Subject: Robotic indentation test cell, about 20 a year

Hello,

We integrate inspection equipment, one customer's hall at a time. Our customers print metal parts and want to test each one without cutting it up. We need a robotic surface inspection cell: an arm presses a small indenter into the part with up to 3 kN, and the dent is then measured in place. Depth must be known to 1 µm, at one point every 15 s.

Parts are up to 500 mm wide and 300 mm high, on 400 x 260 x 12 mm plates with two M12 holes 280 mm apart. We test the top and the upper half of both flanks. Sites will later hang their own heads on the arm: 210 kg at the flange, to ISO 9409-1 (125 mm circle, six M10, 10 mm dowel) but with a 63 mm pilot.

A driverless shuttle brings the pallets. Its fork is 20 mm thick, and it rests up to 3 kN on two 56 mm locators, 670 mm apart, on a face 505 mm above the floor. Guards follow ISO 14120 and stop functions PL d. Staff must see in from outside, and walk in to set up.

The plot is 5.0 x 4.5 m with doors shut, on concrete that may be drilled, in a dry hall (IP20). Supply is 400 V three-phase, 13.5 kW. The cell travels by lorry, 2.48 m between the sides, and weighs 5 t at most. Our forks need 100 mm underneath.

We aim at 350,000 euros a cell, with tooling paid off by the first year's cells. Sites keep machines 15 years and want everything, the arm included, repairable from your drawings or from catalogue parts.

You have, I understand, a general machine shop with welding, sheet metal, machining, moulding, printing and assembly, and foundries, forges, heat treaters, gear and electronics suppliers nearby.

Regards

**Design reasoning**

**3 kN on a part, 210 kg on a flange**

Two loads set the size of this machine. To stay seated while the indenter works, the head must be pressed on with more than 3 kN; I take 3.5 kN. The other load is the 210 kg payload.

The arm could hang from the cabin's frame and leave the floor free. But it weighs about 1.07 t, and I estimate 49 kNm of tilting moment at worst, so a frame 2.2 m high would have to be as stiff as a machine bed. Standing on the floor, the arm puts that moment into a low skid, and the walls only hold glass, door and gates. Separate fences round a floor-mounted arm would be cheaper still, but arm and fixture would need aligning again at every site. One skid carries both: 4000 x 2400 mm, of 100 x 200 x 6 mm tube. Its feet are 100 mm high for the forks.

The fixture stands at the loading end and the arm behind it on the centre line, with its turning axis 2.5 m from that end.

**A cabin wider than the lorry**

Pressing on a flank puts the wrist far to the side: 250 mm of part, 383 mm of head and 215 mm from flange to wrist make 848 mm, and the wrist's housing adds 111. In a cabin 2.4 m wide that leaves 191 mm to the wall. A cabin 3.6 m wide has the room but not the lorry. So the cabin is as wide as the skid, and two side bays, each 600 mm deep, are bolted on at the site. One has the door.

Posts and rails are mostly 50 x 50 x 2 mm tube, sawn and welded. The jambs of door and hatch have 6 mm walls, for the threads of hinges and switches. The framed panels of 8 mm laminated glass are bought. At twenty cells a year and this price, stock tube beats any profile that needs a die.

**Whose arm?**

A bought arm of this class would be cheaper, but its castings and wrist gears come from one source only. The 15-year repair demand decides for our own castings round catalogue motors, reducers and bearings. Two motor sizes cover all six axes.

The link is 1150 mm long, and the forearm 1200 mm with a 115 mm offset. Stretched out, the payload is 2.565 m ahead of the shoulder: 210 x 9.81 x 2.565 = 5.3 kNm. With the arm's own weight I estimate 9.7 kNm. A drive for that needs the next size of reducer and motor. I prefer a gas-loaded cylinder that pulls on a 240 mm crank. At 100 bar its ring area, 75 mm bore less a 40 mm rod, gives 31.6 kN. By estimate this leaves the drive 5.55 kNm at worst, against 5.6 rated.

At the elbow the payload asks 210 x 9.81 x 1.415 = 2.9 kNm, and wrist and forearm bring that to about 4, of 4.5 rated. Across A4 and A5 it asks 443 Nm at the flange face, of 1300 and 900.

Pressing is harder on the arm than carrying. On top of a part, 3.5 kN acts up to 1.87 m ahead of the shoulder: 6.5 kNm, while weight and counterbalance roughly cancel. On a flank it acts 2.2 m from A1: 7.7 kNm, of 5.0 rated and 12.5 peak. The full press need only last the 4.6 s of the feed. Over a 15 s cycle that averages 4.3 kNm (root mean square) on A1 and 3.6 on A2.

Base, column, link arm and swing housing are ductile iron; forearm and wrist body are cast aluminium, to save weight ahead of the shoulder. The swing housing stays iron, which costs some kilograms at the wrist. All six are sand castings. Patterns suit twenty a year, and cores give the hollow links that cables and shafts pass through. In return the shapes need draft, windows for the cores, and 3 mm of stock on machined faces.

The three wrist motors weigh 10 kg each. Mounted at the wrist they would load the elbow with 0.44 kNm more than they do behind it, and make the wrist bulky. So they sit behind the elbow and drive through three concentric shafts. The price is gearing: the A4 pinion runs at 21 m/s, so flanks are honed by an outside gear finisher, and the bevel pairs are bought lapped.

**A dent measured from the part, not from the arm**

If the arm alone pressed the indenter, its wind-up would be in every depth reading. Instead a nose ring seats on the part with 3.5 kN, and the indenter then takes over up to 3 kN of it, so the load on the arm stays the same. A magnetic gauge reads depth directly between the indenter's holder and the nose ring.

A 16 x 2 ball screw feeds the indenter: 3 kN asks about 1.1 Nm of a 5 Nm geared motor. A cross slide then brings an interferometer over the dent, 50 mm aside. The indenter stands 86 mm from the slide's face, so 3 kN makes 258 Nm, or 2.2 kN on each of two rails 120 mm apart. Two 6.35 mm steel walls close the aluminium frame; I estimate 0.05 mm of spring along the tool. The covers are printed in nylon powder, since twenty pairs a year won't pay for a mould.

**Letting a pallet in, and nobody else**

Four bought zero-point clamps hold the pallet 32 mm above the fixture plate, so the 20 mm fork has 12 mm to spare. The hatch's sill lies 2.5 mm below the top of that plate. Two sliding gates shut the hatch, with a light curtain in front of them that is muted only for a docked shuttle.

The dock carries the shuttle's locators. They stand 105 mm outside its feet, so 3 kN and the dock's own weight pull about 1.2 kN on each upper M6 screw in the skid.

**Cables, assembly, service**

The harness rises through a 110 mm tube in A1, follows the link arm in a hose and ends at a box under the forearm. The head's cable lies outside the forearm. The lines under the deck run at the height of the skid's beams and through bushed holes in them, since a fork could crush any that lay lower; behind the cabin two straps carry them. The largest holes, 40 mm, take a beam's section modulus from 173 to 153 cm³. Even if all 4.3 t hung from one such beam, with the forks at its middle, 42 kN / 2 x 1.15 m = 24 kNm would stress it to about 160 MPa, of 235.

The skid is welded first. The arm's plate is machined by itself and bolted in over ground shims, which take up the skid's warp. Then come base, column, link, forearm with wrist, and head; then table, cabin, bays, gates, door, cabinets and dock. Grease fillers and drains are reached from outside, those of A2 and A3 under a screwed cover, and each axis has a pair of gauge holes to find its zero again. The floor anchors are reached from above in the finished cell.

**What holds, and what is still open**

- Plot: met, 4.3 x 3.7 m of 5.0 x 4.5 m with the door shut.
- Lorry: met, 2.40 m of 2.48 m without bays.
- Forks: met, 100 mm of 100, with every cable above that room; the soles' jack screws make up for tolerances.
- Floor: eight M20 anchors, bonded 170 mm deep. Their pull is to be worked out, and the slab's thickness and grade asked of the buyer.
- Mass: met by estimate. I budget 3.8 t; glass and frames may bring it to 4.3 t, of 5 t. To be weighed.
- 210 kg: to be tested, because A2 has almost no margin, and less if the load's centre lies ahead of the flange. 24 mm ahead uses it up (210 x 9.81 x 0.024 = 49 Nm), and a real head's centre lies further out. So the controller shortens the arm's reach to suit each head: from the head's mass and centre it works out what each axis has to hold, and refuses poses above the axis's rating, on A2 5.6 kNm. Drawn in at the elbow, that costs at most 1 mm of reach for each millimetre beyond the 24.
- Flange: met, six M10 on 125 mm, 10 mm pin, 63 mm pilot.
- 3 kN: feed and slide are sized for it; pressing with the arm above its rated torque is to be tested.
- Depth to 1 µm: to be tested; the gauge resolves 0.1 µm. At 3 kN the indenter alone shortens by 3000 x 8.2 / (32 x 210,000) = 0.0037 mm, which must be corrected for.
- 15 s a point: to be tested. Feed and shift take 2 x 2.3 + 2 x 0.5 = 5.6 s, which leaves 9.4 s for the move and the scan.
- Parts: the size passes the 1000 x 1180 mm hatch. Flanks are to be tested; at mid-height the head clears the pallet by 27 mm, but not the clamp knobs beside narrow parts, which reach 102 mm above it. Low screws must replace them.
- Shuttle: locators and height met. The fork fits, but may reach only 390 mm under the pallet, because a cable joins the two rear clamps there. If the buyer's fork is longer, that cable must go behind them.
- Supply: 400 V met. The arm's controller alone takes 13.5 kVA, and the head and gates up to 1 kW more, so total draw is to be tested. Uncapped it can pass 13.5 kW, so the controller's settings cap its own draw at 12 kW, which leaves 0.5 kW for the cabinet's PC, fan and losses but may slow the arm's moves.
- IP20: missed at the head's nose, whose 28 mm bore lets in the 12.5 mm test ball; it needs a shutter. The air inlet's 5 mm slots pass.
- ISO 14120 and PL d: laid out for both, to be validated. The cabin has no roof, and A4 and A6 have no hard stops, so safety software must keep the arm inside and the head's cable whole; its limits are to be set before release.
- View and access: met, glass all round and an 800 x 2000 mm door. Its sill is 300 mm up and needs a step, which isn't in the model yet.
- Repair: met, with our drawings and catalogue parts; honing and bevel gears stay with outside firms. Life over 15 years isn't shown; reducers and bearings have to be worked out for the sites' yearly hours.
- Price: not costed, nor is the tooling that the first year's cells must pay off; both need quotes. Stock tube, bought panels, sand castings, two motor sizes and printed covers serve it; our own arm works against it.

The power cap and the reach limit are set in the controller, not in the model that follows. I won't release the cell before the cap is set. The reach limit can come later, but before a site hangs its own heavy head on the arm.

design.py (build123d, millimetres) builds the pieces and their assembly, and ends with product, the parts list, where each made piece names the folder of its shop programs. Its other words: bodies: what moves as one, the first standing still; joins: how the copies of a body hold; joints: a tree, each at 0 in the pose drawn; stops: copies that meet at the end of a range; loops: pins that close a linkage; couples: gears, screws, belts and cables; followers: pushed along until they touch; cables: drawn only; order: each copy with the way it comes from, and how far; show: about six seconds of the product at work; stands: false if it is held, hung or bolted down; mounted: what a wall, door or bench holds; pushed: stays until it is moved on; yearly: how many are made in a year; spec: the ratings, loads, sizes and flows of such a product; drives: what moves each axis; tools: tool points with their payload; tolerances: datums, sizes and fits that matter, by piece. Part 1 of 7:

FILE: design.py
"""Robotic indentation test cell: a six-axis arm with a measuring head, in a glazed cabin on a skid."""

import math
from bisect import bisect
from functools import cache
from itertools import accumulate
from typing import NamedTuple

from build123d import *


# ---------------------------------------------------------------- Axes of the arm; it faces -x
A1_X = 2500  # from the loading end of the skid
SHOULDER_OUT, SHOULDER_UP = 350, 675
LINK_LENGTH = 1150
FOREARM_LENGTH, ELBOW_OFFSET = 1200, 115
FLANGE_OUT = 215
A2_POSE, A3_POSE, A5_POSE = -124, 127, 87  # the controller's angles, as the arm stands
RANGES = {"A1": (-185, 185), "A2": (-140, -5), "A3": (-120, 155), "A4": (-350, 350), "A5": (-125, 125), "A6": (-350, 350)}
FEED_STROKE, SHIFT_STROKE = 30, 50

# ---------------------------------------------------------------- Cell
SKID_L, SKID_W, FOOT_H, FOOT_W = 4000, 2400, 100, 200
BEAM_W, BEAM_H = 100, 200
SOLE_T, SOLE_LUG, ANCHOR_D = 19.05, (80, 100), 20  # under each foot
DECK_PLUG_D = 90  # over each lug that lies under the deck
SKID_TOP = FOOT_H + BEAM_H
DECK_T = 6.35
DECK = SKID_TOP + DECK_T
EDGE_BREAK, MITRE_BREAK = 0.3, 0.15  # cut plates and sawn tubes are dressed by hand before they are painted: the chamfer, and the radius that takes a quarter of a millimetre off a mitre's tip
ARM_BAY, ARM_PLATE, ARM_PLATE_T, ARM_PLATE_STOCK = 900, 890, 38.1, 2  # the plate lies in a bay of the skid; the stock is faced off under the base
GUSSET_LEG, GUSSET_T, HOLD_DOWN_AT, HOLD_DOWN_SUNK = 280, 19.05, (410, 250), 17  # one in each corner of that bay, with three bolts of the plate
CROSS_BEAMS = (700, 1350, A1_X - (ARM_BAY + BEAM_W) / 2, A1_X + (ARM_BAY + BEAM_W) / 2)
CABIN_L, CABIN_H, POST = 3400, 2200, 50
BAY_L, BAY_OUT, BAY_H = 2075, 600, 2100
PANE_T = 8  # laminated
FRAME_T, PANE_LAP, FRAME_LEG = 3, 15, 16  # the clamping frame round each pane: its wall, its hold on the glass, its screws from the middle of the glass
SLOT_PLAY = 4.5  # along a slot that takes up the pitch of screws far apart
PANE_GAP, PACKER = 4, (5.3, 12)  # all round each frame, for the weldment's tolerance, beads and paint; bore and outside of the packer under each screw
TAPPING_SCREW, TAPPING_PILOT, THIN_WALL = (4.8, 16), 3.8, 2  # for the frames, in tubes up to that wall
DOOR_X, DOOR_W, DOOR_H, DOOR_OPEN, DOOR_STOP, DOOR_GAP = 1175, 800, 2000, 144, 160, 8
LEAF = 30  # tube of the door and the gates
HATCH_W, HATCH_SILL, HATCH_H = 1000, 775, 1180  # the sill lies under the fixture plate's top, so the whole gap under the pallet is open to the fork
GATE_W, GATE_H, GATE_TOP, GATE_STROKE, GATE_X = 590, 1330, 2030, 510, 67
GATE_OVER, GATE_PLAY, GATE_GUIDE_T = 12, 2, 12.7  # an open gate past the hatch; at each side of a gate, in its guide
GATE_DRIVE_L, GATE_DRIVE_W, GATE_DRIVE_H, GATE_CARRIAGE_H = 1080, 60, 45, 15
CABINET, CABINET_AT = (500, 1000, 2000), (3740, -700)
CONTROLLER, CONTROLLER_AT = (560, 720, 720), (3720, 840)
TABLE_X, TABLE_L, TABLE_W, TABLE_H, TABLE_T = 370, 570, 800, 440, 12.7
FIXTURE, FIXTURE_X = (500, 690, 18.5), 350  # it and the pallet are ground on both faces
SEAT_D, SEAT_H, SEAT_PITCH = 110, 32, (360, 520)
SEAT_STEP, PULL_STUD = (64, 10), (25, 20)  # diameter and height
SEAT_SPIGOT, STUD_PILOT, PILOT_FIT, STUD_UNDERSIZE = (25, 4), (18, 5), 0.01, 0.4  # diameter and height of what stands in a bored recess
PALLET, PALLET_EAR = (440, 480, 25), 52
PART_R, PART_T, PART_FOOT = 240, 60, (260, 400, 12)
DOCK_L, DOCK_W, DOCK_TOP, DOCK_T = 1040, 200, 505, 12.7
DOCK_LEG, DOCK_LEG_Y, DOCK_FOOT_H, LOCATOR_AT = 70, 460, 40, (-140, 335)

# ---------------------------------------------------------------- Base and column, from the base's underside on A1
STOCK = 3  # on the machined faces of castings
BASE_SQUARE, BASE_ROUND, BASE_FLANGE, BASE_TOP = 754, 864, 40, 270
BASE_BELL = [(0, 30), (352, 30), (338, 46), (326, 95, 60), (268, 190, 120), (254, 240, 60), (252, BASE_TOP + STOCK), (0, BASE_TOP + STOCK)]
BASE_ROOM = [(0, -40), (318, -40), (318, 30), (308, 88, 45), (252, 182, 120), (239, 232, 6), (202, 232), (202, 320), (0, 320)]
BOX_END, BOX_W, BOX_TOP, BOX_WALL, BOX_PLATE_T = 470, 340, 285, 16, 4.76
ANCHOR_CIRCLE, ANCHOR_SPREAD = 780, 11
A1_FACE, DRUM_R, DRUM_TOP, MOTOR_DECK = 370, 255, 445, 450
A1_MOTOR_ANGLE, A1_MODULE, A1_TEETH = 75, 3, (20, 90)
A1_GEAR_Z, A1_GEAR_W, CABLE_TUBE_D, CABLE_TUBE_L = 378, 26, 110, 235
A1_DRAIN_ANGLE, A1_DRAIN_Z, DRAIN_TUBE = 90, 229, (14, 7, 57, 12)  # between the reducer's lower bearing and its seal; the tube's outside, bore, length and hexagon
A2_FACE, A2_MOTOR_Y = 90, -62
SHOULDER_BOSS = [(0, -17), (184, -17), (204, -110, 60), (196, -175, 24), (0, -175)]
SHOULDER_POCKET = [(0, -59), (130, -59, 6), (140, -176), (142, -215), (0, -215)]
SHOULDER_ROOM = [(148, -56, 6), (174, -56, 6), (187, -110, 40), (181, -158, 10), (156, -158, 6)]
CHEEK = [(-330, -150, -45, 500, 850), (-150, -184, -38, 425, 858), (0, -200, -64, 402, 805), (150, -186, -72, 404, 718), (300, -142, -72, 455, 664), (420, -116, -72, 530, 668), (498, -114, -72, 532, 668)]  # x, y from, to, z from, to
FAR_CHEEK = [(150, 76, 150, 400, 460), (230, 74, 140, 405, 580), (320, 72, 122, 462, 652), (420, 72, 116, 530, 668), (498, 72, 114, 532, 668)]
CHEEK_WALL = 16
TAIL_X, TAIL_Z, TAIL_GAP, TAIL_OUT, TRUNNION_D = 430, 600, 132, 118, 35  # trunnions of the counterbalance
CRANK_R, CRANK_ANGLE, CRANK_FACE, CRANK_PIN_D, CRANK_BOSS_R = 240, 85, 22, 40, 42

# ---------------------------------------------------------------- Link arm: x along it from A2, y along the axes
LINK_ROWS = [(-10, 100, 224, 188), (170, 116, 272, 174), (350, 152, 320, 150), (600, 172, 334, 140), (850, 178, 320, 142), (1000, 182, 284, 158), (1160, 185, 252, 171)]  # x, y from, to, half width
LINK_WALL, LINK_WINDOWS, LINK_WINDOW_D = 17, (320, 860), 96
LINK_RIDGE = 7  # degrees each way from the ridge along the near face
A3_FACE = 175
HUB_R, HUB_WEB, HUB_END = (196, 180), (40, 35), (230, 262)  # at A2, at A3
HUB_POCKET_R, HUB_COVER_D, HUB_COVER_T = 142, 324, 3.04

# ---------------------------------------------------------------- Forearm: from A3, with A4 at z = ELBOW_OFFSET
A4_FACE, FOREARM_REAR, MOTOR_PLATE_T = -846, 180, 19.05
FOREARM_ROWS = [(-776, -6, 236, 119, 2), (-735, -8, 238, 119, 2), (-650, -15, 244, 119, 2.15), (-450, -16, 242, 119, 2.35), (-250, -14, 230, 119, 2.7), (-100, 2, 214, 118, 3.4), (40, 36, 204, 119, 5), (FOREARM_REAR + STOCK, 58, 202, 119, 7)]  # x, z from, to, half width, fullness
FOREARM_WALL, A3_MOTOR_Y = 12, -35
CLIPS_AT, CLIP_H = [(x, 119, ELBOW_OFFSET) for x in (-520, -745)], 14  # for the head's cable, on the far flank
ELBOW_BOSS = [(0, -32), (138, -32, 10), (166, 50, 40), (168, 103), (0, 103)]
ELBOW_POCKET = [(0, -32), (124, -32, 6), (132, -110), (134, -160), (0, -160)]
GEAR_ROOM_X, REAR_LOBE_R, EYE_BOSS_AT = 112, 74, (-220, -55, 229)
REAR_HOLES_X, REAR_HOLES_Y, REAR_TOP = 152, (28, -14, -56), 202  # the gear room's filler, between two threads for fittings
REAR_DRAIN_Z = -60
WRIST_MODULE, WHEEL_W = 2, 16
A4_TEETH, A5_TEETH, IDLER_TEETH = (37, 66), (20, 45), (58, 42)  # A6 has the pair of A5
UPPER_MOTOR_ANGLE = 108  # from below; 18 teeth apart, so that the A5 pinion passes the A6 wheel
WHEEL_X = {"A4": 116, "A5": 136, "A6": 156}
SHAFTS = {"A4": (45, 36, -790, 132), "A5": (30, 22, -886, 152), "A6": (17, 0, -946, 189)}  # outside, bore, front end, rear end
SPLINE_MODULE, SPLINE_L, END_PLAY = 0.5, 36, 1.5  # the shafts' front ends slide in their sockets, which takes up lengths and warmth
RELIEF_L, RELIEF_DEPTH = 6, 1.25  # behind each spline, for the hob
KEY_W, KEY_L = 5, 14  # DIN 6885
PRESS, TIGHT, RING_FIT, RACE_FIT, SLIP, PLAY = 0.012, 0.05, 0.01, 0.005, 0.04, 0.16  # on a diameter: k6 seats, driven fits, N7 bearing seats, h5 needle races, plug-in fits and motors' pilots, other pilots
SHRINK = 0.02  # each pinion is ground to its motor's measured shaft: 65 MPa in the A4 pinion's seat, on which its overhung mesh puts 8 at the most

# ---------------------------------------------------------------- Wrist: from the crossing of A4, A5 and A6
WRIST_FACE = FOREARM_LENGTH + A4_FACE
WRIST_FLANGE_R, WRIST_FLANGE_T = 104, 30
BARREL_R, BARREL_Y = 68, 50
NECK_ROWS = [(20, 47, 49), (110, 48, 50), (200, 54, 56), (270, 56, 58), (335, 55, 57)]  # x, half width, half height
NECK_BORE, CARTRIDGE_D, CARTRIDGE_NOSE = 84, 80, 58
NOSE_SEAT_D, NOSE_SEAT_X, NOSE_SEAT_L, NOSE_SEAT_STOCK = 78, 66, 26, 2  # a collar in the neck, bored in line with the flange's seat, bears the cartridge at its front bearing
BOND_GAP, SHANK_RELIEF = 0.03, 0.4  # on a diameter: for retaining compound; between two bearing seats
NEAR_CHEEK_R, FORK_GAP, NEAR_FACE, FAR_FACE, GEAR_FLOOR = 111, 110, -92, 100, 76
FAR_CHEEK_R, GEAR_COVER_T, GEAR_COVER_SUNK = (76, 60), 15.88, 9
SWING_WINDOW = (130, 14)  # in the gear room's floor: from A5 to its edge, and its depth
SWING_CONE = ((26, 80), (97, 139))  # radius and depth of its two ends
NEAR_ARM = [(10, -88, -57, 100), (70, -94, -52, 94), (120, -90, -44, 74), (158, -76, -36, 48)]  # along A6, y from, to, half width
TOOL_FLANGE_D, TOOL_FLANGE_T, TOOL_CIRCLE, TOOL_PILOT = 160, 15, 125, 63
TOOL_PIN, TOOL_DIAMOND = (10, 24), (0.04, 4.3, 7.4)  # the pilot centres the head, and a diamond pin stops it turning
IDLER_HUB_END, IDLER_GEAR_Y = 74, 81
LARGE_BEVEL, SMALL_BEVEL = (26, 36), (13, 21)  # toe and heel, from the apex
LOCK_RING_Z, LOCK_RING_L, LOCK_PIN = 58, 70, (4, 6, 64)  # between the A6 pinion's bearings; its pins' diameter, length and place
OUTPUT_DOWEL, OUTPUT_DOWEL_CIRCLE = (8, 20), 114  # three diamond pins in each wrist reducer's carrier
OUTPUT_DIAMOND, OUTPUT_POSITION = (0.04, 3.4, 6), 0.06  # play of the head's lands, half diagonals of its rhombus; the zone that its hole lies in
FRICTION_SHIM = (80, 127, 0.15)  # between the A5 reducer's carrier and the wrist body, whose aluminium threads limit the bolts' preload: bore, outside, thickness

# ---------------------------------------------------------------- End stops, whose buffers begin where the ranges end, and zero marks
STOP_T, BUFFER, WRIST_BUFFER = 38.1, (40, 20), (20, 4)  # plate of the stops; diameter and height of the buffers
A1_LUG_ANGLE, A1_LUG_W, A1_LUG_R, A1_LUG_TOP = 225, 50, 310, 400  # on the column
DOG_R, DOG_D, DOG_COLLAR, DOG_BUFFER = 290, 40, 4, (56, 24)  # opposite the lug
DOG_SLOT_W = DOG_D + 0.4
A2_BUFFER_LEAN = 30  # toward the axis, from the crank's path
A3_STOP_ANGLE, A3_STOP_R, A3_LUG = 210, 162, (44, 44, 37)  # on the reducer's case; the link's lug: radial, wide, high
WRIST_BUFFER_R = 66  # on the swing housing's cone
GAUGE_HOLE = (6, 10)

# ---------------------------------------------------------------- Head: from the tool flange's face, z toward the wrist
HEAD_SECTIONS = [(-10, 85, 84, 105, 104), (-35, 112, 88, 135, 90), (-75, 150, 95, 135, 68), (-180, 150, 95, 135, 68), (-365, 96, 95, 135, 68)]  # z; half length, at the flanks; half width, at the ends
COVER_WALL, SEAM_W, SEAM_DEPTH = 3, 1.5, 0.8
FLANK_SEAM = [(90, -370), (90, -68), (66, -42)]  # x, z: half the border of the panel on each flank
ADAPTER_H, HEAD_TOP_T, HEAD_BOTTOM_T, HEAD_BOTTOM = 38, 20, 15, -361.5
HEAD_PLATE_W, HEAD_INSIDE, HEAD_SIDE_T = 162, 116, 16
HEAD_WALL_T, HEAD_WINDOW, HEAD_DOWEL = 6.35, (32, 80, -330, -130), (6, 16)  # two steel walls close the frame; their window for the cross slide: y from, to, z from, to
STAGE_Z, STAGE_Y, CROSS_PLATE_Y, CROSS_PLATE_T = -215, 86, 60, 16
STAGE_L, STAGE_H, STAGE_RAILS, CARRIAGE_L = 160, 150, 120, 100  # the full 3 kN on the indenter is 260 Nm here, or 2.2 kN on each rail
CROSS_PLATE = (-42, 88, -325, -135)  # x from, to, z from, to
FEED_HOUSING_Z, FEED_HOUSING_W, BEARING_CAP = (-216, -160), 56, (56, 40, 3.04)
SLIDE_Z, SLIDE_W, BALL_SCREW_L, BALL_NUT_L = (-305, -234), 36, 78, 30
RAIL_X, RAIL_L, RAIL_H, RAIL_PITCH, BLOCK_H = 32, 95, 8, 25, 13  # MGN12
LOAD_CELL_D, LOAD_CELL_H, HOLDER_H, TIP_H = 40, 22, 23, 10
SLIDE_FEET_GAP, LOAD_CELL_LEAD = 42, 15  # between the feed slide's two feet; the load cell's lead, below its seat and clear of them
NOSE_SENSOR, NOSE_H, NOSE_T = (46, 76, 10), 11.5, 6  # bore, outside, height
SCALE, GAUGE_GAP, GAUGE_H, GAUGE_R = (12, 16, 17), 0.3, 9, 22  # the depth gauge: bore, outside and length of its scale; air gap, height and reach of its read head
HEAD_SOCKET_AT = (-62, 96)
HOSE_D, HEAD_CABLE_D, BUSH_D = 36, 11, 20
HOSE_HOLDER_AT, HOSE_HOLDER_H = (-92, 185, DRUM_TOP), 55
RESOLVER_BOARD, HEAD_BOARD, BOARD_T, BOARD_EDGE, STANDOFF_H = (220, 120), (120, 70), 1.6, 5, 10
BOARD_PLUGS_X, BOARD_PLUGS_Y, BOARD_POST_X = range(-90, 91, 30), -52, 45  # on the resolver board: the data socket's plug, then those of A1 to A6


class Motor(NamedTuple):
    """An AC servo motor: flange face at z = 0, shaft toward -z."""

    square: float
    length: float
    flange: float
    circle: float
    screw: int
    pilot: float
    shaft: float
    reach: float
    key: float


class Reducer(NamedTuple):
    """A cycloidal reducer: output face at z = 0, the rest toward -z. Bolt rings are (size, count, circle). One with a `shaft_seal` is shut at its back too."""

    ratio: int
    length: float
    flange_d: float
    flange_front: float
    flange_back: float
    body_d: float
    carrier_d: float
    input_d: float
    case_ring: tuple
    carrier_ring: tuple
    shaft_seal: tuple = ()


MAIN_MOTOR = Motor(180, 212, 18, 200, 12, 114.3, 32, 58, 10)
WRIST_MOTOR = Motor(120, 200, 12, 130, 8, 80, 19, 40, 6)
A1_REDUCER = Reducer(54, 150, 490, 50, 100, 410, 360, 140, (16, 16, 452), (16, 10, 320), (CABLE_TUBE_D, 140, 12))
A2_REDUCER = Reducer(251, 122, 360, 80, 110, 304, 260, 50, (12, 16, 334), (16, 12, 216))
A3_REDUCER = Reducer(241, 90, 326, 51, 75, 270, 230, 50, (12, 12, 300), (16, 10, 186), (50, 65, 8))
A4_REDUCER = Reducer(101, 95, 240, 5, 73, 196, 170, 60, (10, 12, 218), (10, 12, 150), (60, 75, 8))
WRIST_REDUCER = Reducer(81, 68, 189, 22, 36, 156, 128, 28, (8, 12, 173), (10, 6, 100))
PILOT_DEPTH = 2  # how far a link reaches over its reducer's carrier

BEARINGS = {"61909": (45, 68, 12), "61815": (75, 95, 10), "61805": (25, 37, 7), "6004": (20, 42, 12), "6204": (20, 47, 14), "6002": (15, 32, 9), "7200": (10, 30, 9)}  # bore, outside, width
NEEDLES = {"HK3012": (30, 37, 12), "HK1712": (17, 23, 12)}
THRUSTS = {"AXK3047": (30, 47), "AXK1730": (17, 30)}
COMBINED = (25, 37, 30)  # NX25: needles, and in front of them a thrust ball bearing
CROSS_SHIM, BED_SHIM = (42, 46.8, 1), (17, 50, 3)  # both are ground to suit at assembly
SPACERS = ((45, 52, 4), (20, 23.5, 7), (20, 23.5, 3), (15, 20, 8), (40, 50, 1), CROSS_SHIM, BED_SHIM)  # bore, outside, width; at a bearing, each touches one ring only
SEALS = {"gear room": (45, 62, 7), "A4": (30, 37, 4), "A5": (17, 23, 4), "A4 input": (30, 40, 7), "far cheek": (80, 95, 8)}  # DIN 3760: shaft, seat, width
CIRCLIPS = {25: (23.9, 1.2, 3), 40: (37.5, 1.75, 4.4), 45: (42.5, 1.75, 4.7)}  # DIN 471: groove, thickness, width
WASHER = (10.5, 18, 1.6)  # ISO 7092, under heads that bear on aluminium
PITCH = {3: 0.5, 4: 0.7, 5: 0.8, 6: 1, 8: 1.25, 10: 1.5, 12: 1.75, 16: 2, 20: 1.5, 24: 3}  # M20 is the fine thread of cable glands
CLEARANCE = {3: 3.4, 4: 4.5, 5: 5.5, 6: 6.6, 8: 9, 10: 11, 12: 13.5, 16: 17.5, 24: 26}
CAP_HEAD = {3: (5.5, 2.5), 4: (7, 3), 5: (8.5, 4), 6: (10, 5), 8: (13, 6), 10: (16, 8), 12: (18, 10), 16: (24, 14)}  # ISO 4762: across, key


# ================================================================ Features that many pieces share
FOOTED = (Align.CENTER, Align.CENTER, Align.MIN)
HERE, OVER = Location(), Rot(180, 0, 0)
FAR, NEAR, BACK, FORTH = Rot(-90, 0, 0), Rot(90, 0, 0), Rot(0, 90, 0), Rot(0, -90, 0)  # turn +z to +y, -y, +x, -x
SIDES = (-1, 1)


class Bore(NamedTuple):
    """A drilled hole from `at` toward its -z; `thread` is the tapped depth, `sink` a countersink's diameter."""

    at: Location
    d: float
    depth: float
    thread: float = 0
    reamed: bool = False
    sink: float = 0
    blind: bool = False


class Seat(NamedTuple):
    """A milled flat ring with its floor at `at`; what stands on it, up to `high`, is cut away. With `fit`, its wall is H7."""

    at: Location
    inner: float
    outer: float
    high: float = STOCK
    fit: bool = False


class Bolts(NamedTuple):
    """Screws whose heads bear at `heads`; they pass `grip` of work before their thread takes hold."""

    size: int
    length: int
    grip: float
    heads: list
    sunk: float = 0
    kind: str = "ISO4762"

    def through(self, start=0.0, end=None):
        sink = 2.24 * self.size if self.kind == "ISO10642" else 0
        return [Bore(at * Pos(0, 0, -start), CLEARANCE[self.size], (end or self.grip) - start, sink=sink) for at in self.heads]

    def tapped(self, wall=0.0):
        """Blind threads, or threads right through a wall of that thickness."""
        deep, pitch = self.length - self.grip, PITCH[self.size]
        thread, depth = (wall, wall) if wall else (math.ceil(deep + 1.5 * pitch), math.ceil(deep + 4 * pitch))
        return [Bore(at * Pos(0, 0, -self.grip), self.size, depth, thread, blind=not wall) for at in self.heads]

    def counterbores(self):
        return [Seat(at, 0, math.ceil(CAP_HEAD[self.size][0] + 1.5), self.sunk) for at in self.heads]

    def in_tube(self):
        """A hole for the head and the key in a tube's outer wall, its rim broken, and one for the shank in the wall that it bears on."""
        way_in = CAP_HEAD[self.size][0] + 3
        return [Bore(at * Pos(0, 0, self.sunk), way_in, self.grip, sink=way_in + 2 * EDGE_BREAK) for at in self.heads] + self.through()

    def moved(self, place):
        return self._replace(heads=[place * at for at in self.heads])


def bearing_seat(size):
    return BEARINGS[size][1] - RING_FIT


def seen_from(place, features):
    """Holes or seats, in the coordinates of the piece that stands at `place`."""
    return [f._replace(at=place.inverse() * f.at) for f in features]


def circle(count, diameter, z=0.0, start=0.0):
    return [Rot(0, 0, start + 360 * k / count) * Pos(diameter / 2, 0, z) for k in range(count)]


def corners(length, width, z=0.0):
    return [Pos(sx * length / 2, sy * width / 2, z) for sx in SIDES for sy in SIDES]


def outline(points):
    """A face through corners (x, y), or (x, y, radius) where one is rounded."""
    turn = sum(a[0] * b[1] - b[0] * a[1] for a, b in zip(points, [*points[1:], points[0]]))
    face = Face(Wire.make_polygon([p[:2] for p in (points if turn > 0 else points[::-1])]))
    for x, y, radius in (p for p in points if len(p) > 2):
        face = face.fillet_2d(radius, [face.vertices().sort_by_distance((x, y, 0))[0]])
    return face


def round_body(profile, at=HERE):
    """A profile of (radius, height) corners, revolved about z of `at`."""
    return at * Solid.revolve(Plane.XZ * outline(profile), 360, Axis.Z)


def turned(profile, at=HERE, mode=Mode.ADD):
    add(round_body(profile, at), mode=mode)


def ring(bore, outside, z0, z1, at=HERE, mode=Mode.ADD):
    turned([(bore / 2, z0), (outside / 2, z0), (outside / 2, z1), (bore / 2, z1)], at, mode)


def block(x0, x1, y0, y1, z0, z1, mode=Mode.ADD):
    with Locations(((x0 + x1) / 2, (y0 + y1) / 2, (z0 + z1) / 2)):
        Box(abs(x1 - x0), abs(y1 - y0), abs(z1 - z0), mode=mode)


def drill(holes):
    """Threads are drawn at their major diameter; blind holes end in the drill's point."""
    tools = []
    for hole in holes:
        r = hole.d / 2
        core = r - PITCH[hole.d] / 2 if hole.thread and hole.blind else r
        mouth = [(0, 0.5), (hole.sink / 2 + 0.5, 0.5), (r, r - hole.sink / 2)] if hole.sink else [(0, 0.5), (r, 0.5)]
        step = [(r, -hole.thread), (core, -hole.thread)] if core < r else []
        end = [(core, -hole.depth), (0, -hole.depth - 0.6 * core)] if hole.blind else [(r, -hole.depth - 0.5), (0, -hole.depth - 0.5)]
        tools.append(round_body(mouth + step + end, hole.at))
    if tools:
        add(tools, mode=Mode.SUBTRACT)


def slotted(holes):
    """A long row of screw holes: the middle one is round, the others are slots along the row."""
    fixed = holes[len(holes) // 2]
    drill([fixed])
    for hole in (h for h in holes if h is not fixed):
        with BuildSketch(Plane(hole.at.position, hole.at.position - fixed.at.position, Plane(hole.at).z_dir), mode=Mode.PRIVATE) as slot:
            SlotOverall(hole.d + SLOT_PLAY, hole.d)
        extrude(slot.sketch, -hole.depth, mode=Mode.SUBTRACT)


def break_edges(part, axis=Axis.Z, mitred=False):
    """All round the two end faces of a blank: square cuts are chamfered, mitres rounded."""
    faces = part.faces().sort_by(axis)
    edges = faces[0].edges() + faces[-1].edges()
    if mitred:
        fillet(edges, MITRE_BREAK)
    else:
        chamfer(edges, EDGE_BREAK)


def machine(seats):
    for seat in seats:
        ring(seat.inner, seat.outer, 0, seat.high + 0.5, seat.at, Mode.SUBTRACT)


def threads(holes):
    """The tapped holes of a bought unit."""
    return [{"male": False, "d": h.d, "pitch": PITCH[h.d], "from": list(h.at.position), "to": list((h.at * Pos(0, 0, -h.thread)).position)} for h in holes if h.thread]


def gear_outline(module, teeth):
    """Involute teeth of 20 degrees, one of them centred on +x."""
    pitch_r, backlash = module * teeth / 2, 0.05 * module
    base_r, root_r, tip_r = pitch_r * math.cos(math.radians(20)), pitch_r - 1.25 * module, pitch_r + module
    involute = lambda r: (lambda a: math.tan(a) - a)(math.acos(min(1, base_r / r)))
    half = lambda r: (math.pi * module / 2 - backlash) / 2 / pitch_r + involute(pitch_r) - involute(r)
    point = lambda r, a: (r * math.cos(a), r * math.sin(a))
    start_r, edges = max(base_r, root_r), []
    for k in range(teeth):
        a, step = 2 * math.pi * k / teeth, 2 * math.pi / teeth
        for side in SIDES:
            edges.append(Edge.make_three_point_arc(*(point(r, a + side * half(r)) for r in (start_r, (start_r + tip_r) / 2, tip_r))))
            if start_r > root_r:
                edges.append(Edge.make_line(point(root_r, a + side * half(start_r)), point(start_r, a + side * half(start_r))))
        edges.append(Edge.make_three_point_arc(*(point(tip_r, a + side * half(tip_r)) for side in (-1, 0, 1))))
        edges.append(Edge.make_three_point_arc(point(root_r, a + half(root_r)), point(root_r, a + step / 2), point(root_r, a + step - half(root_r))))
    return Face(Wire.combine(edges)[0])


def spline_teeth(shaft):
    return round(shaft / SPLINE_MODULE) - 2


def spline_minor(shaft):
    """The bore that a hub's spline is broached in."""
    return shaft - 3.8 * SPLINE_MODULE


def spline_corners(shaft):
    """A hub's spline, with straight flanks; one gap is centred on +x."""
    teeth = spline_teeth(shaft)
    pitch_r, inner, outer = SPLINE_MODULE * teeth / 2, spline_minor(shaft) / 2, shaft / 2 + 0.1
    half = lambda r: math.pi / 2 / teeth - (r - pitch_r) * math.tan(math.radians(20)) / pitch_r
    polar = [(r, 2 * math.pi * k / teeth + side * half(r)) for k in range(teeth) for r, side in ((inner, -1), (outer, -1), (outer, 1), (inner, 1))]
    return [(r * math.cos(a), r * math.sin(a)) for r, a in polar]


def splined_socket(axis, mouth, floor):
    """For a wrist shaft; the cone in its mouth leads the teeth in."""
    shaft = SHAFTS[axis][0]
    extrude(Pos(0, 0, floor) * outline(spline_corners(shaft)), abs(mouth - floor), dir=(0, 0, mouth - floor), mode=Mode.SUBTRACT)
    turned([(0, mouth), (shaft / 2 + 0.6, mouth), (shaft / 2 - 1.4, mouth + math.copysign(2, floor - mouth)), (0, mouth + math.copysign(2, floor - mouth))], mode=Mode.SUBTRACT)


def circlip_groove(shaft, z):
    bottom, thickness, _ = CIRCLIPS[shaft]
    ring(bottom, shaft + 1, z, z + thickness + 0.1, mode=Mode.SUBTRACT)


def socket(bore, key, mouth, floor):
    """A keyed bore with a lead-in."""
    r, inward = bore / 2, math.copysign(0.8, floor - mouth)
    turned([(0, mouth), (r + 0.8, mouth), (r, mouth + inward), (r, floor), (0, floor)], mode=Mode.SUBTRACT)
    keyway(bore, key, mouth, floor)


def keyway(bore, width, z0, z1, mode=Mode.SUBTRACT):
    """A DIN 6885 keyway toward +x."""
    block(0, keyway_top(bore, width), -width / 2, width / 2, z0, z1, mode)


def keyway_top(bore, width):
    return bore / 2 + (2.7 if width < 8 else 3.3)


def feather(shaft, width, z0, z1):
    """The key that a bought shaft comes with."""
    block(0, keyway_top(shaft, width) - 0.3, -width / 2, width / 2, z0, z1)


# ---------------------------------------------------------------- Flowing bodies of the castings
def loft_section(x, y0, y1, z0, z1, n, mid, slopes):
    """The outline across X at x: y0 to y1 wide at height mid, z0 to z1 high. n: 2 an ellipse, 6 nearly square. Both halves lean in from mid by the slopes of the y1 and the y0 side."""
    y, half, edges = (y0 + y1) / 2, (y1 - y0) / 2, []
    for high in (z1 - mid, z0 - mid):
        leans = [min(slope * abs(high), 0.6 * half) for slope in slopes]
        turns = [k * math.pi / 400 for k in range(401)]
        rise = [abs(math.sin(t)) ** (2 / n) if 0 < k < 400 else 0 for k, t in enumerate(turns)]
        fine = [Vector(x, y + (half - leans[t > math.pi / 2] * r) * math.copysign(abs(math.cos(t)) ** (2 / n), math.cos(t)), mid + high * r) for t, r in zip(turns, rise)]
        run = [0, *accumulate((b - a).length for a, b in zip(fine, fine[1:]))]
        spots = [(bisect(run, s := run[-1] * k / 12) - 1, s) for k in range(1, 12)]
        points = [fine[0], *(fine[i] + (fine[i + 1] - fine[i]) * ((s - run[i]) / (run[i + 1] - run[i])) for i, s in spots), fine[-1]]
        ways = [Vector(0, -lean, way * high).normalized() * (run[-1] / 12) for lean, way in zip(leans, (1, -1))]
        edges.append(Edge.make_spline(points, ways, parameters=list(range(13)), scale=False))
    return Wire(edges)


def even(rows, count):
    """Rows at even steps, on curves that pass through the given ones and never overshoot them."""
    steps = [b[0] - a[0] for a, b in zip(rows, rows[1:])]
    rates = [[(v - u) / h for u, v in zip(a, b)] for a, b, h in zip(rows, rows[1:], steps)]
    slopes = [rates[0], *([2 * p * q / (p + q) if p * q > 0 else 0 for p, q in zip(a, b)] for a, b in zip(rates, rates[1:])), rates[-1]]
    out = []
    for i in range(count):
        s, k = i * sum(steps) / (count - 1), 0
        while k < len(steps) - 1 and s > steps[k]:
            s, k = s - steps[k], k + 1
        t, h = s / steps[k], steps[k]
        out.append([(1 + 2 * t) * (1 - t) ** 2 * a + t * (1 - t) ** 2 * h * p + t * t * (3 - 2 * t) * b + t * t * (t - 1) * h * q for a, b, p, q in zip(rows[k], rows[k + 1], slopes[k], slopes[k + 1])])
    return out


def flowing(rows, wall=0.0, at=Plane.XY, draft=1.5, count=14, ridge=None):
    """A smooth solid along X through rows (x, y0, y1, z0, z1, n), parted midway in z; with `wall`, the room inside it; with `ridge`, the y0 side falls away from the parting by that angle."""
    rows = [(x, y0 + wall, y1 - wall, z0 + wall, z1 - wall, n, (z0 + z1) / 2) for x, y0, y1, z0, z1, n in even(rows, count)]
    return Solid.make_loft([at * loft_section(*row, [math.tan(math.radians(angle)) for angle in (draft, ridge or draft)]) for row in rows])


def belt_outline(r0, r1, distance):
    """Two circles, at the origin and `distance` along +x, with their tangents."""
    a = math.acos((r0 - r1) / distance)
    p, q = ([(x + r * math.cos(a), side * r * math.sin(a)) for side in SIDES] for x, r in ((0, r0), (distance, r1)))
    return Face(Wire([Edge.make_line(p[0], q[0]), Edge.make_three_point_arc(q[0], (distance + r1, 0), q[1]), Edge.make_line(q[1], p[1]), Edge.make_three_point_arc(p[1], (-r0, 0), p[0])]))


# ================================================================ Where the links and the units stand
BASE = Pos(A1_X, 0, DECK)  # also the column's coordinates
A2_AT = Pos(-SHOULDER_OUT, 0, SHOULDER_UP)
LINK = BASE * A2_AT * Rot(0, -180 - A2_POSE, 0)
FOREARM = BASE * A2_AT * Rot(0, -90 - A2_POSE, 0) * Pos(0, 0, LINK_LENGTH) * Rot(0, 90 - A3_POSE, 0)
WRIST = FOREARM * Pos(-FOREARM_LENGTH, 0, ELBOW_OFFSET)
SWING = WRIST * Rot(0, 90 - A5_POSE, 0)  # the tool points to its -z
HEAD = SWING * Pos(0, 0, -FLANGE_OUT)

A1_GEARS_APART = A1_MODULE * sum(A1_TEETH) / 2
A1_MOTOR_XY = (Rot(0, 0, A1_MOTOR_ANGLE) * Pos(A1_GEARS_APART, 0, 0)).position
A1_MOTOR = Pos(A1_MOTOR_XY.X, A1_MOTOR_XY.Y, MOTOR_DECK) * Rot(0, 0, 90)  # a motor's plugs stand on its +x side
A1_UNIT = Pos(0, 0, A1_FACE)
A2_MOTOR = A2_AT * Pos(0, A2_MOTOR_Y, 0) * NEAR * Rot(0, 0, -90)
A2_UNIT = A2_AT * Pos(0, A2_FACE, 0) * FAR
TAIL = Pos(TAIL_X, 0, TAIL_Z)
CRANK = Rot(0, CRANK_ANGLE, 0) * Pos(CRANK_R, 0, 0)  # on the link arm
LINK_HUBS = (Pos(0, A2_FACE, 0) * FAR, Pos(LINK_LENGTH, A3_FACE, 0) * FAR)
A3_MOTOR = Pos(0, A3_MOTOR_Y, 0) * NEAR * Rot(0, 0, -90)
A3_UNIT = Pos(0, A3_FACE, 0) * FAR
A4_UNIT = Pos(A4_FACE, 0, ELBOW_OFFSET) * FORTH
SHAFT_LINE = Pos(0, 0, ELBOW_OFFSET) * BACK  # z runs along A4 to the rear, x points down
MOTOR_PLATE = SHAFT_LINE * Pos(0, 0, FOREARM_REAR)
WRIST_DRIVES = {"A4": (0, A4_TEETH), "A5": (-UPPER_MOTOR_ANGLE, A5_TEETH), "A6": (UPPER_MOTOR_ANGLE, A5_TEETH)}  # where the motor stands, its gears
WRIST_MOTOR_XY = {axis: (Rot(0, 0, angle) * Pos(WRIST_MODULE * sum(teeth) / 2, 0, 0)).position for axis, (angle, teeth) in WRIST_DRIVES.items()}
WRIST_MOTORS = {axis: Pos(p.X, p.Y, MOTOR_PLATE_T) * Rot(0, 0, plugs) for (axis, p), plugs in zip(WRIST_MOTOR_XY.items(), (0, -90, 90))}  # on the motor plate
JUNCTION = Pos(-215, -40, -42) * NEAR  # the harness box under the forearm
A5_UNIT = Pos(0, -BARREL_Y, 0) * FAR
A5_OUTPUT = A5_UNIT * Pos(0, 0, FRICTION_SHIM[2])  # the wrist body's face, over the friction shim
A6_UNIT = Pos(0, 0, TOOL_FLANGE_T - FLANGE_OUT) * OVER
A6_CLOCKING = Rot(0, 0, 15)  # of the carrier, so that its bolts lie between the flange's threads and dowel
CROSS_SHAFT = WRIST_MODULE * sum(IDLER_TEETH) / 2  # from A5, along A6
A6_SEAT = FLANGE_OUT - TOOL_FLANGE_T - WRIST_REDUCER.flange_back
CROSS_SHOULDER = BARREL_Y - CROSS_SHIM[2]  # the cross shaft's bearings stop on it, over the shim that sets its bevel; the bevel's head passes its bore
FAR_SIDE = FAR * Rot(0, 0, 90)  # on the swing housing: z along A5, x toward the tool


def case_bolts(unit, length, from_output=True, sunk=0):
    size, count, diameter = unit.case_ring
    seat = Pos(0, 0, -unit.flange_front - sunk) if from_output else Pos(0, 0, -unit.flange_back) * OVER
    return Bolts(size, length, unit.flange_back - unit.flange_front - sunk, [seat * at for at in circle(count, diameter, start=180 / count)], sunk)


def dowel_holes(places, through=0):
    """For the 8 x 20 dowels and diamond pins: half their length and a little, or `through` a plate."""
    return [Bore(at, OUTPUT_DOWEL[0], through or OUTPUT_DOWEL[1] / 2 + 2, reamed=True, blind=not through) for at in places]


def carrier_bolts(unit, length, grip=0, sunk=0, start=0):
    """Through a link of thickness `grip` into the carrier, or, with `sunk`, from behind through the carrier into the link."""
    size, count, diameter = unit.carrier_ring
    if sunk:
        return Bolts(size, length, unit.length - sunk, [at * OVER for at in circle(count, diameter, sunk - unit.length, start)], sunk)
    return Bolts(size, length, grip, circle(count, diameter, grip, start))


def motor_bolts(motor, length):
    return Bolts(motor.screw, length, motor.flange, circle(4, motor.circle, motor.flange, 45))


def plugs(frame, holes):
    """Set screws that shut grease ways, flush with their mouths."""
    return Bolts(10, 10, 0, [frame * at for at in holes], kind="ISO4026")


# ---------------------------------------------------------------- Bolted joints of the arm
# Cap screws are of class 12.9, set with thread locker, which also seals those that reach a gear room; an M10 in aluminium is drawn to 27 kN.
# Five rooms hold fluid grease, each with shaft seals and plugs of its own: A1, A2, A3, the forearm's spur gears, and the wrist with A4. The links' hollows are dry.
# Flanges, motor seats and covers are sealed with anaerobic flange sealant. Grease and sealant are not drawn
ANCHOR_BOLTS = Bolts(24, 70, BASE_FLANGE - 2, [at for s in SIDES for at in circle(4, ANCHOR_CIRCLE, BASE_FLANGE - 2, 45 + s * ANCHOR_SPREAD)], kind="ISO4017")
BASE_PINS, BASE_PIN_D, BASE_PIN_L, DOWEL_GRIP = circle(2, ANCHOR_CIRCLE + 10, start=45), 20, 60, 0.02  # one round, in a hole that is reamed under size, and one diamond
DIAMOND_COLLAR = (28, 4)  # shut in between the plate and the base
BASE_DIAMOND = (0.08, 7, 14)  # play of the head's lands, which frees the pitch by 0.2 each way; half diagonals of its rhombus
BOX_PLATE = Pos(BOX_END, 0, (BOX_TOP + BASE_FLANGE) / 2) * BACK * Rot(0, 0, 90)  # x across, y up, z outward
BOX_PLATE_SIZE = (BOX_W - 4, BOX_TOP - BASE_FLANGE)
BOX_SCREWS = Bolts(6, 14, BOX_PLATE_T, corners(BOX_W - 40, BOX_TOP - BASE_FLANGE - BOX_WALL, BOX_PLATE_T))
MOTOR_SOCKET_AT, DATA_SOCKET_AT, TOOL_SOCKET_AT = (Pos(x, -66, BOX_PLATE_T) for x in (-60, 55, 115))
MOTOR_SOCKET_SCREWS = Bolts(4, 10, 5, [MOTOR_SOCKET_AT * at for at in corners(130, 32, 5)])
DATA_SOCKET_SCREWS = Bolts(4, 10, 5, [socket * at for socket in (DATA_SOCKET_AT, TOOL_SOCKET_AT) for at in corners(32, 32, 5)])
RESOLVER_BOARD_AT = Pos(0, 34, -STANDOFF_H) * Rot(0, 180, 0)
EARTH_SCREW, BASE_EARTH = Bolts(6, 10, 2, [Pos(0, 0, 2)]), Pos(BOX_END - 40, 0, BOX_TOP) * Rot(0, 0, 90)
A1_CASE_BOLTS, A1_CARRIER_BOLTS = case_bolts(A1_REDUCER, 80), carrier_bolts(A1_REDUCER, 160, sunk=20, start=A1_MOTOR_ANGLE + 18)
A2_CASE_BOLTS, A2_CARRIER_BOLTS = case_bolts(A2_REDUCER, 50), carrier_bolts(A2_REDUCER, 60, HUB_WEB[0])
A3_CASE_BOLTS, A3_CARRIER_BOLTS = case_bolts(A3_REDUCER, 45), carrier_bolts(A3_REDUCER, 55, HUB_WEB[1])
A4_CASE_BOLTS, A4_CARRIER_BOLTS = case_bolts(A4_REDUCER, 80, sunk=11), carrier_bolts(A4_REDUCER, 45, WRIST_FLANGE_T + WASHER[2], start=15)
A5_CASE_BOLTS, A6_CASE_BOLTS = case_bolts(WRIST_REDUCER, 30, False), case_bolts(WRIST_REDUCER, 30)
A5_CARRIER_BOLTS = carrier_bolts(WRIST_REDUCER, 70, sunk=15, start=30)
A6_CARRIER_BOLTS = carrier_bolts(WRIST_REDUCER, 20, TOOL_FLANGE_T - 10.5)._replace(sunk=10.5)
MAIN_MOTOR_BOLTS, WRIST_MOTOR_BOLTS = motor_bolts(MAIN_MOTOR, 40), motor_bolts(WRIST_MOTOR, 30)
OUTPUT_DOWELS = circle(3, OUTPUT_DOWEL_CIRCLE, start=45)  # each bears only along the circle, so all three go in and share what the bolts' friction leaves of a hard stop
TOOL_FLANGE_BOLTS = A6_CARRIER_BOLTS.moved(A6_CLOCKING)
COLUMN_PLUGS = Bolts(10, 20, 0, circle(2, 200, DRUM_TOP, 165))  # filler and vent of A1
A1_DRAIN = Rot(0, 0, A1_DRAIN_ANGLE) * Pos(A1_REDUCER.body_d / 2, 0, A1_DRAIN_Z) * BACK  # the port in the reducer's case; a tube leads from it out through the base's wall
DRAIN_NOSE, DRAIN_PLUG = Bolts(10, 9, 0, [HERE]), plugs(HERE, [Pos(0, 0, sum(DRAIN_TUBE[2:]))])
A1_DRAIN_PORT = seen_from(A1_UNIT, [*DRAIN_NOSE.moved(A1_DRAIN).tapped(DRAIN_NOSE.length), Bore(A1_DRAIN, DRAIN_TUBE[1], DRAIN_NOSE.length + 2)])
SHOULDER_PLUGS, ELBOW_PLUGS = plugs(A2_MOTOR, circle(4, 200, -STOCK)), plugs(A3_MOTOR, circle(4, 161, -STOCK))  # their holes also hold the castings on the mill
HUB_PLUGS = [Bolts(10, 20, 0, circle(2, 100, web + STOCK, 90)) for web in HUB_WEB]  # filler and drain of A2, A3
REAR_FILLER, REAR_DRAIN = plugs(Pos(REAR_HOLES_X, REAR_HOLES_Y[1], REAR_TOP), [HERE]), plugs(Pos(REAR_HOLES_X, 0, REAR_DRAIN_Z), [OVER])
EYE_PLUG = Bolts(16, 30, 0, [Pos(EYE_BOSS_AT)], kind="ISO4026")
WRIST_FILLER, WRIST_DRAIN = plugs(HERE, [Pos(-43, 0, 44)]), plugs(HERE, [Pos(CROSS_SHAFT + 34, 0, GEAR_COVER_T)])  # in the A5 cover and the gear cover
TRUNNIONS = [TAIL * Pos(0, -TAIL_OUT, 0) * NEAR, TAIL * Pos(0, TAIL_OUT, 0) * FAR]
TRUNNION_SCREWS = Bolts(6, 20, 8, circle(3, 56, 8, 90))
HUB_COVERS = [hub * Pos(0, 0, end - face) for hub, end, face in zip(LINK_HUBS, HUB_END, (A2_FACE, A3_FACE))]
HUB_COVER_SCREWS = Bolts(6, 14, HUB_COVER_T, circle(6, HUB_COVER_D - 20, HUB_COVER_T, 30))
MOTOR_PLATE_SCREWS = Bolts(8, 25, MOTOR_PLATE_T - 9, [Pos(x, s * y, MOTOR_PLATE_T - 9) for x, y in ((-73, 60), (41, 96), (100, 58)) for s in SIDES], 9)
MOTOR_PLATE_DOWELS = [Pos(-45, s * 106, 0) for s in SIDES]  # one round and one diamond
JUNCTION_SCREWS = Bolts(6, 20, 8, [Pos(s * 52, 0, 8) for s in SIDES])
IDLER_HUB_SCREWS = Bolts(6, 30, IDLER_HUB_END - BARREL_Y - 7, circle(4, 60, IDLER_HUB_END - 7, 45), 7)
A5_COVER = Pos(0, NEAR_FACE, 0) * NEAR
A5_COVER_SCREWS = Bolts(5, 16, 6, circle(6, 2 * NEAR_CHEEK_R - 15, 6), 20)
GEAR_COVER = FAR_SIDE * Pos(0, 0, FAR_FACE)
GEAR_COVER_SCREWS = Bolts(5, 16, GEAR_COVER_T - GEAR_COVER_SUNK, [Pos(x, 0, GEAR_COVER_T - GEAR_COVER_SUNK) * Rot(0, 0, s * a) * Pos(r - 5.5, 0, 0) for x, r, a in ((0, FAR_CHEEK_R[0], 150), (0, FAR_CHEEK_R[0], 82), (CROSS_SHAFT, FAR_CHEEK_R[1], 60)) for s in SIDES], GEAR_COVER_SUNK)
TOOL_BOLTS = Bolts(10, 60, ADAPTER_H + HEAD_TOP_T - 11, [at * OVER for at in circle(6, TOOL_CIRCLE, 11 - ADAPTER_H - HEAD_TOP_T, 30)], 11)  # the head's coordinates
TOOL_DOWEL = Pos(TOOL_CIRCLE / 2, 0, 0)
HOSE_HOLDER_STUD, CLIP_STUDS = Bolts(10, 14, 0, [Pos(HOSE_HOLDER_AT)]), Bolts(5, 5, 0, [Pos(at) * FAR for at in CLIPS_AT])


# ---------------------------------------------------------------- Where the stops stand: those of A1 to A3 lie on their reducers' flanges, under the case bolts
def under_stop(bolts, which, length, sunk=0):
    """The plain ones of a case's bolts, and the longer ones that hold a stop too."""
    rise = STOP_T - sunk
    return bolts._replace(heads=[at for k, at in enumerate(bolts.heads) if k not in which]), Bolts(bolts.size, length, bolts.grip + rise, [bolts.heads[k] * Pos(0, 0, rise) for k in which], sunk)


A1_PLAIN_BOLTS, A1_STOP_BOLTS = under_stop(A1_CASE_BOLTS, range(4), 100, 16)
A2_PLAIN_BOLTS, A2_STOP_BOLTS = under_stop(A2_CASE_BOLTS, (2, 3, 4, 9, 10, 11), 90)
A3_PLAIN_BOLTS, A3_STOP_BOLTS = under_stop(A3_CASE_BOLTS, (6, 7), 70, 12)
A1_TRACK = Rot(0, 0, A1_LUG_ANGLE - 180) * Pos(0, 0, -A1_REDUCER.flange_front)
A1_DOG = A1_TRACK * Pos(DOG_R, 0, STOP_T)
DOG_SWING = RANGES["A1"][1] - 180 + math.degrees(math.asin((A1_LUG_W + DOG_BUFFER[0]) / 2 / DOG_R))  # the lug drags it this far, so that A1 passes half a turn
A2_STOPS = [Rot(0, 0, CRANK_ANGLE - 180 - end) * Pos(0, 0, lift - A2_REDUCER.flange_front) * flip for end, lift, flip in zip(RANGES["A2"], (0, STOP_T), (HERE, OVER))]

A2_BUFFER = Pos(CRANK_R, 0, STOP_T / 2) * Rot(0, 0, A2_BUFFER_LEAN) * Pos(0, CRANK_BOSS_R + 0.6 + BUFFER[1], 0) * NEAR  # the crank's boss meets it
A3_STOP = Rot(0, 0, A3_STOP_ANGLE) * Pos(0, 0, -A3_REDUCER.flange_front)
A3_FREE = 180 - (RANGES["A3"][1] - RANGES["A3"][0]) / 2  # each way from the stop's middle
A3_BUFFERS = [Rot(0, 0, s * A3_FREE) * Pos(A3_STOP_R, -s * (A3_LUG[1] / 2 + BUFFER[1]), BUFFER[0] / 2 + 0.5) * turn for s, turn in ((1, FAR), (-1, NEAR))]
A3_LUG_AT = LINK_HUBS[1] * Rot(0, 0, A3_STOP_ANGLE - sum(RANGES["A3"]) / 2) * Pos(A3_STOP_R, 0, 0)
CONE_SLOPE = math.atan2(SWING_CONE[1][1] - SWING_CONE[0][1], SWING_CONE[1][0] - SWING_CONE[0][0])
WRIST_BUFFERS = [at * Pos(0, 0, -SWING_CONE[0][1] - (WRIST_BUFFER_R - SWING_CONE[0][0]) * math.tan(CONE_SLOPE)) * Rot(0, math.degrees(CONE_SLOPE), 0) for at in circle(2, 2 * WRIST_BUFFER_R, start=180)]  # the neck meets them
BUFFER_STUD, WRIST_BUFFER_STUD = Bolts(10, 14, 0, [HERE]), Bolts(6, 8, 0, [HERE])

# Each joint has a reamed hole on either side. As the arm stands here, the two line up and take a fork gauge: so each axis's zero is set, and found again.
GAUGES = {  # the joint's axis, the way that the holes look; piece, radius and height of each
    "A1": (BASE, 120, [("Base", 254, 252), ("Column", 255, 400)]),
    "A2": (BASE * A2_AT * FAR, 165, [("Column", 189, -35), ("Link arm", HUB_R[0], 120)]),
    "A3": (FOREARM * FAR, 30, [("Forearm", 168, 85), ("Link arm", HUB_R[1], 205)]),
    "A4": (FOREARM * SHAFT_LINE, 0, [("Forearm", 122, -755), ("Wrist body", WRIST_FLANGE_R, -858)]),
    "A5": (SWING * NEAR, 90, [("Wrist body", BARREL_R, 0), ("Swing housing", NEAR_CHEEK_R, 70)]),
    "A6": (SWING, 180, [("Swing housing", SWING_CONE[1][0], -152), ("Tool flange", TOOL_FLANGE_D / 2, -207)]),
}


def gauge_holes(piece, place):
    mouths = [axis * Rot(0, 0, angle) * Pos(r, 0, z) * BACK for axis, angle, pair in GAUGES.values() for name, r, z in pair if name == piece]
    return seen_from(place, [Bore(at, *GAUGE_HOLE, reamed=True, blind=True) for at in mouths])


# ================================================================ Bought parts
@cache
def make_screw(kind, size, length):
    """The face that bears on the work is at z = 0; the shank points to -z."""
    r = size / 2
    shank = [(0, -length), (r - 0.6, -length), (r, 0.6 - length)]
    with BuildPart() as part:
        if kind == "ISO4017":
            turned([*shank, (r, 0), (0, 0)])
            with BuildSketch():
                RegularPolygon(0.75 * size, 6, major_radius=False)
            extrude(amount=0.625 * size)
        else:
            head, key = CAP_HEAD[size]
            top, key, profile = {
                "ISO4762": (size, key, [(r, 0), (head / 2, 0), (head / 2, 0.9 * size), (head / 2 - 0.1 * size, size), (0, size)]),
                "ISO7380": (0.55 * size, 0.625 * size, [(r, 0), (0.95 * size, 0), (0.95 * size, 0.1 * size), (0.75 * size, 0.36 * size), (0.42 * size, 0.55 * size), (0, 0.55 * size)]),
                "ISO4026": (0, size / 2, [(r, 0), (0, 0)]),
                "ISO10642": (0, size * 2 / 3, [(r, -0.62 * size), (1.12 * size, 0), (0, 0)]),
            }[kind]
            turned(shank + profile)
            with BuildSketch(Plane.XY.offset(top)):
                RegularPolygon(key / 2, 6, major_radius=False)
            extrude(amount=-0.45 * size, mode=Mode.SUBTRACT)
    return part.part


def nut(size, across, height):
    with BuildPart() as part:
        with BuildSketch():
            RegularPolygon(across / 2, 6, major_radius=False)
        extrude(amount=height)
        r, bevel = across / 2, 0.06 * across
        turned([(size / 2, 0), (r, 0), (1.16 * r, bevel), (1.16 * r, height - bevel), (r, height), (size / 2, height)], mode=Mode.INTERSECT)
    return part.part


@cache
def make_spacer(bore, outside, width):
    with BuildPart() as part:
        ring(bore + 0.1, outside, 0, width)
    return part.part


@cache
def make_dowel(diameter, length):
    with BuildPart() as part:
        Cylinder(diameter / 2, length, align=FOOTED)
        chamfer(part.edges().filter_by(GeomType.CIRCLE), 0.6)
    return part.part


def diamond_pin(diameter, length, play, along, across):
    """The lower half is ground to p6, so it is tight in every H7 hole. The upper half is relieved to two lands on y, so its hole may be off along x."""
    shoulder = length / 2 - 0.1
    with BuildPart() as part:
        add(make_dowel(diameter - play, length))
        with BuildSketch(Plane.XY.offset(shoulder)):
            Circle(diameter)
            add(outline([(-along, 0), (0, -across), (along, 0), (0, across)]), mode=Mode.SUBTRACT)
        extrude(amount=length, mode=Mode.SUBTRACT)
        r = (diameter + DOWEL_GRIP) / 2
        turned([(0, 0), (r - 0.6, 0), (r, 0.6), (r, shoulder), (0, shoulder)])
    return part.part


def make_small_diamond_pin():
    return diamond_pin(*OUTPUT_DOWEL, *OUTPUT_DIAMOND)


def make_tool_pin():
    return diamond_pin(*TOOL_PIN, *TOOL_DIAMOND)


@cache
def make_bearing_ring(name, outer):
    bore, outside, width = BEARINGS[name]
    race = bore + 0.32 * (outside - bore)
    with BuildPart() as part:
        ring(*((race + 0.5, outside) if outer else (bore, race)), 0, width)
        if name.startswith("61"):  # a thin bearing's balls are drawn as a band on the inner ring, in the outer ring's groove
            play = 0.02 * outer
            ring(race, bore + outside - race + 0.5 * outer, width / 3 - play, 2 * width / 3 + play, mode=Mode.SUBTRACT if outer else Mode.ADD)
    return part.part


@cache
def make_needle_bearing(name):
    bore, outside, width = NEEDLES[name]
    with BuildPart() as part:
        ring(bore + 0.08, outside, 0, width)
    return part.part


def make_combined_bearing():
    bore, outside, width = COMBINED
    with BuildPart() as part:
        ring(bore + 0.08, outside, 0, width)
    return part.part


@cache
def make_thrust_bearing(name):
    """A needle cage between its two washers."""
    bore, outside = THRUSTS[name]
    with BuildPart() as part:
        ring(bore + 0.1, outside, 0, 3.9)
    return part.part


@cache
def make_shaft_seal(shaft, seat, width):
    """It is open toward +z, where the grease is. Its lip is drawn into the shaft, and its rubber coat into the seat."""
    r, outer, wall = shaft / 2, seat / 2 + 0.1, min(2, (seat - shaft) / 8)
    with BuildPart() as part:
        lip = [(r + wall + 0.3, width / 3), (r + wall + 0.3, 0.85 * width), (r + 0.3, 0.85 * width), (r - 0.3, 0.65 * width), (r + 0.3, 0.45 * width)]
        turned([(r + 0.3, 0), (outer, 0), (outer, width), (outer - wall, width), (outer - wall, width / 3), *lip])
    return part.part


@cache
def make_circlip(shaft):
    bottom, thickness, width = CIRCLIPS[shaft]
    with BuildPart() as part:
        ring(bottom, bottom + 2 * width, 0, thickness)
        block(0, shaft, -1.5, 1.5, 0, thickness, Mode.SUBTRACT)
    return part.part


def buffer(size, stud):
    with BuildPart() as part:
        turned([(0, 0), (size[0] / 2, 0), (size[0] / 2, size[1], size[0] / 16), (0, size[1])])
        ring(0, stud.size, -stud.length, 0)
    return part.part


def make_end_buffer():
    return buffer(BUFFER, BUFFER_STUD)


def make_wrist_buffer():
    return buffer(WRIST_BUFFER, WRIST_BUFFER_STUD)


def make_dog_buffer():
    with BuildPart() as part:
        ring(0.97 * DOG_D, DOG_BUFFER[0], 0, DOG_BUFFER[1])
    return part.part


def make_washer():
    with BuildPart() as part:
        ring(*WASHER[:2], 0, WASHER[2])
    return part.part


def make_key():
    """It lies along z, with its underside at x = 0."""
    with BuildPart() as part:
        with BuildSketch(Plane.YZ):
            SlotOverall(KEY_L, KEY_W, rotation=90)
        extrude(amount=KEY_W)
    return part.part


def make_standoff():
    with BuildPart() as part:
        with BuildSketch():
            RegularPolygon(2.75, 6, major_radius=False)
            Circle(1.5, mode=Mode.SUBTRACT)
        extrude(amount=STANDOFF_H)
    return part.part


# ---------------------------------------------------------------- Servo motors
def motor_stations(m):
    """Along the shaft: stator from, to; brake from, to; rear bearing; resolver."""
    return [round(m.length * f) for f in (0.14, 0.60, 0.63, 0.76, 0.78, 0.87)]


def motor_plugs(m):
    """Ends of the two angled plugs: power and brake, and resolver."""
    return [Pos(m.square / 2 + 22, 0, round(f * m.length)) * BACK for f in (0.56, 0.75)]


@cache
def make_motor_case(m):
    stator, _, _, brake_end, bearing, resolver = motor_stations(m)
    cap = 0.84 * m.length
    with BuildPart() as part:
        with BuildSketch():
            Rectangle(m.square, m.square)
            Circle(m.circle / 2 + 1.25 * m.screw, mode=Mode.INTERSECT)
        extrude(amount=m.flange)
        with BuildSketch(Plane.XY.offset(m.flange)) as body:
            Rectangle(m.square - 2, m.square - 2)
            chamfer(body.vertices(), m.square / 6)
            with PolarLocations(m.circle / 2, 4, 45):
                Circle(1.1 * m.screw, mode=Mode.SUBTRACT)
        extrude(amount=cap - m.flange)
        with BuildSketch(Plane.XY.offset(cap)):
            RegularPolygon(0.46 * m.square, 8, major_radius=False, rotation=22.5)
        extrude(amount=m.length - cap)
        chamfer(part.faces().sort_by(Axis.Z)[-1].edges(), m.square / 30)
        ring(0, m.pilot, -3, 0)
        for plug in motor_plugs(m):
            ring(0, 26, -25, 0, plug)
        s, room, seat = m.shaft / 2 + 3, 0.41 * m.square, m.shaft
        turned([(0, -4), (s, -4), (s, 4), (seat, 4), (seat, stator - 8), (room, stator - 8), (room, brake_end), (seat, brake_end), (seat, resolver), (1.3 * seat, resolver), (1.3 * seat, m.length - 5), (0, m.length - 5)], mode=Mode.SUBTRACT)
        drill(motor_bolts(m, 0).through())
    return part.part


@cache
def make_motor_stator(m):
    start, end, *_ = motor_stations(m)
    with BuildPart() as part:
        ring(0.54 * m.square, 0.82 * m.square, start + 10, end - 10)  # laminations
        ring(0.57 * m.square, 0.76 * m.square, start, end)  # winding heads
    return part.part


@cache
def make_motor_rotor(m):
    start, end, *_ = motor_stations(m)
    with BuildPart() as part:
        turned([(0, -m.reach), (m.shaft / 2 - 1, -m.reach), (m.shaft / 2, 1 - m.reach), (m.shaft / 2, -3), (m.shaft / 2 + 2.5, -3), (m.shaft / 2 + 2.5, m.length - 8), (0, m.length - 8)])
        ring(0, 0.54 * m.square - 2, start + 10, end - 10)  # magnets
        feather(m.shaft, m.key, 4 - m.reach, -8)
    return part.part
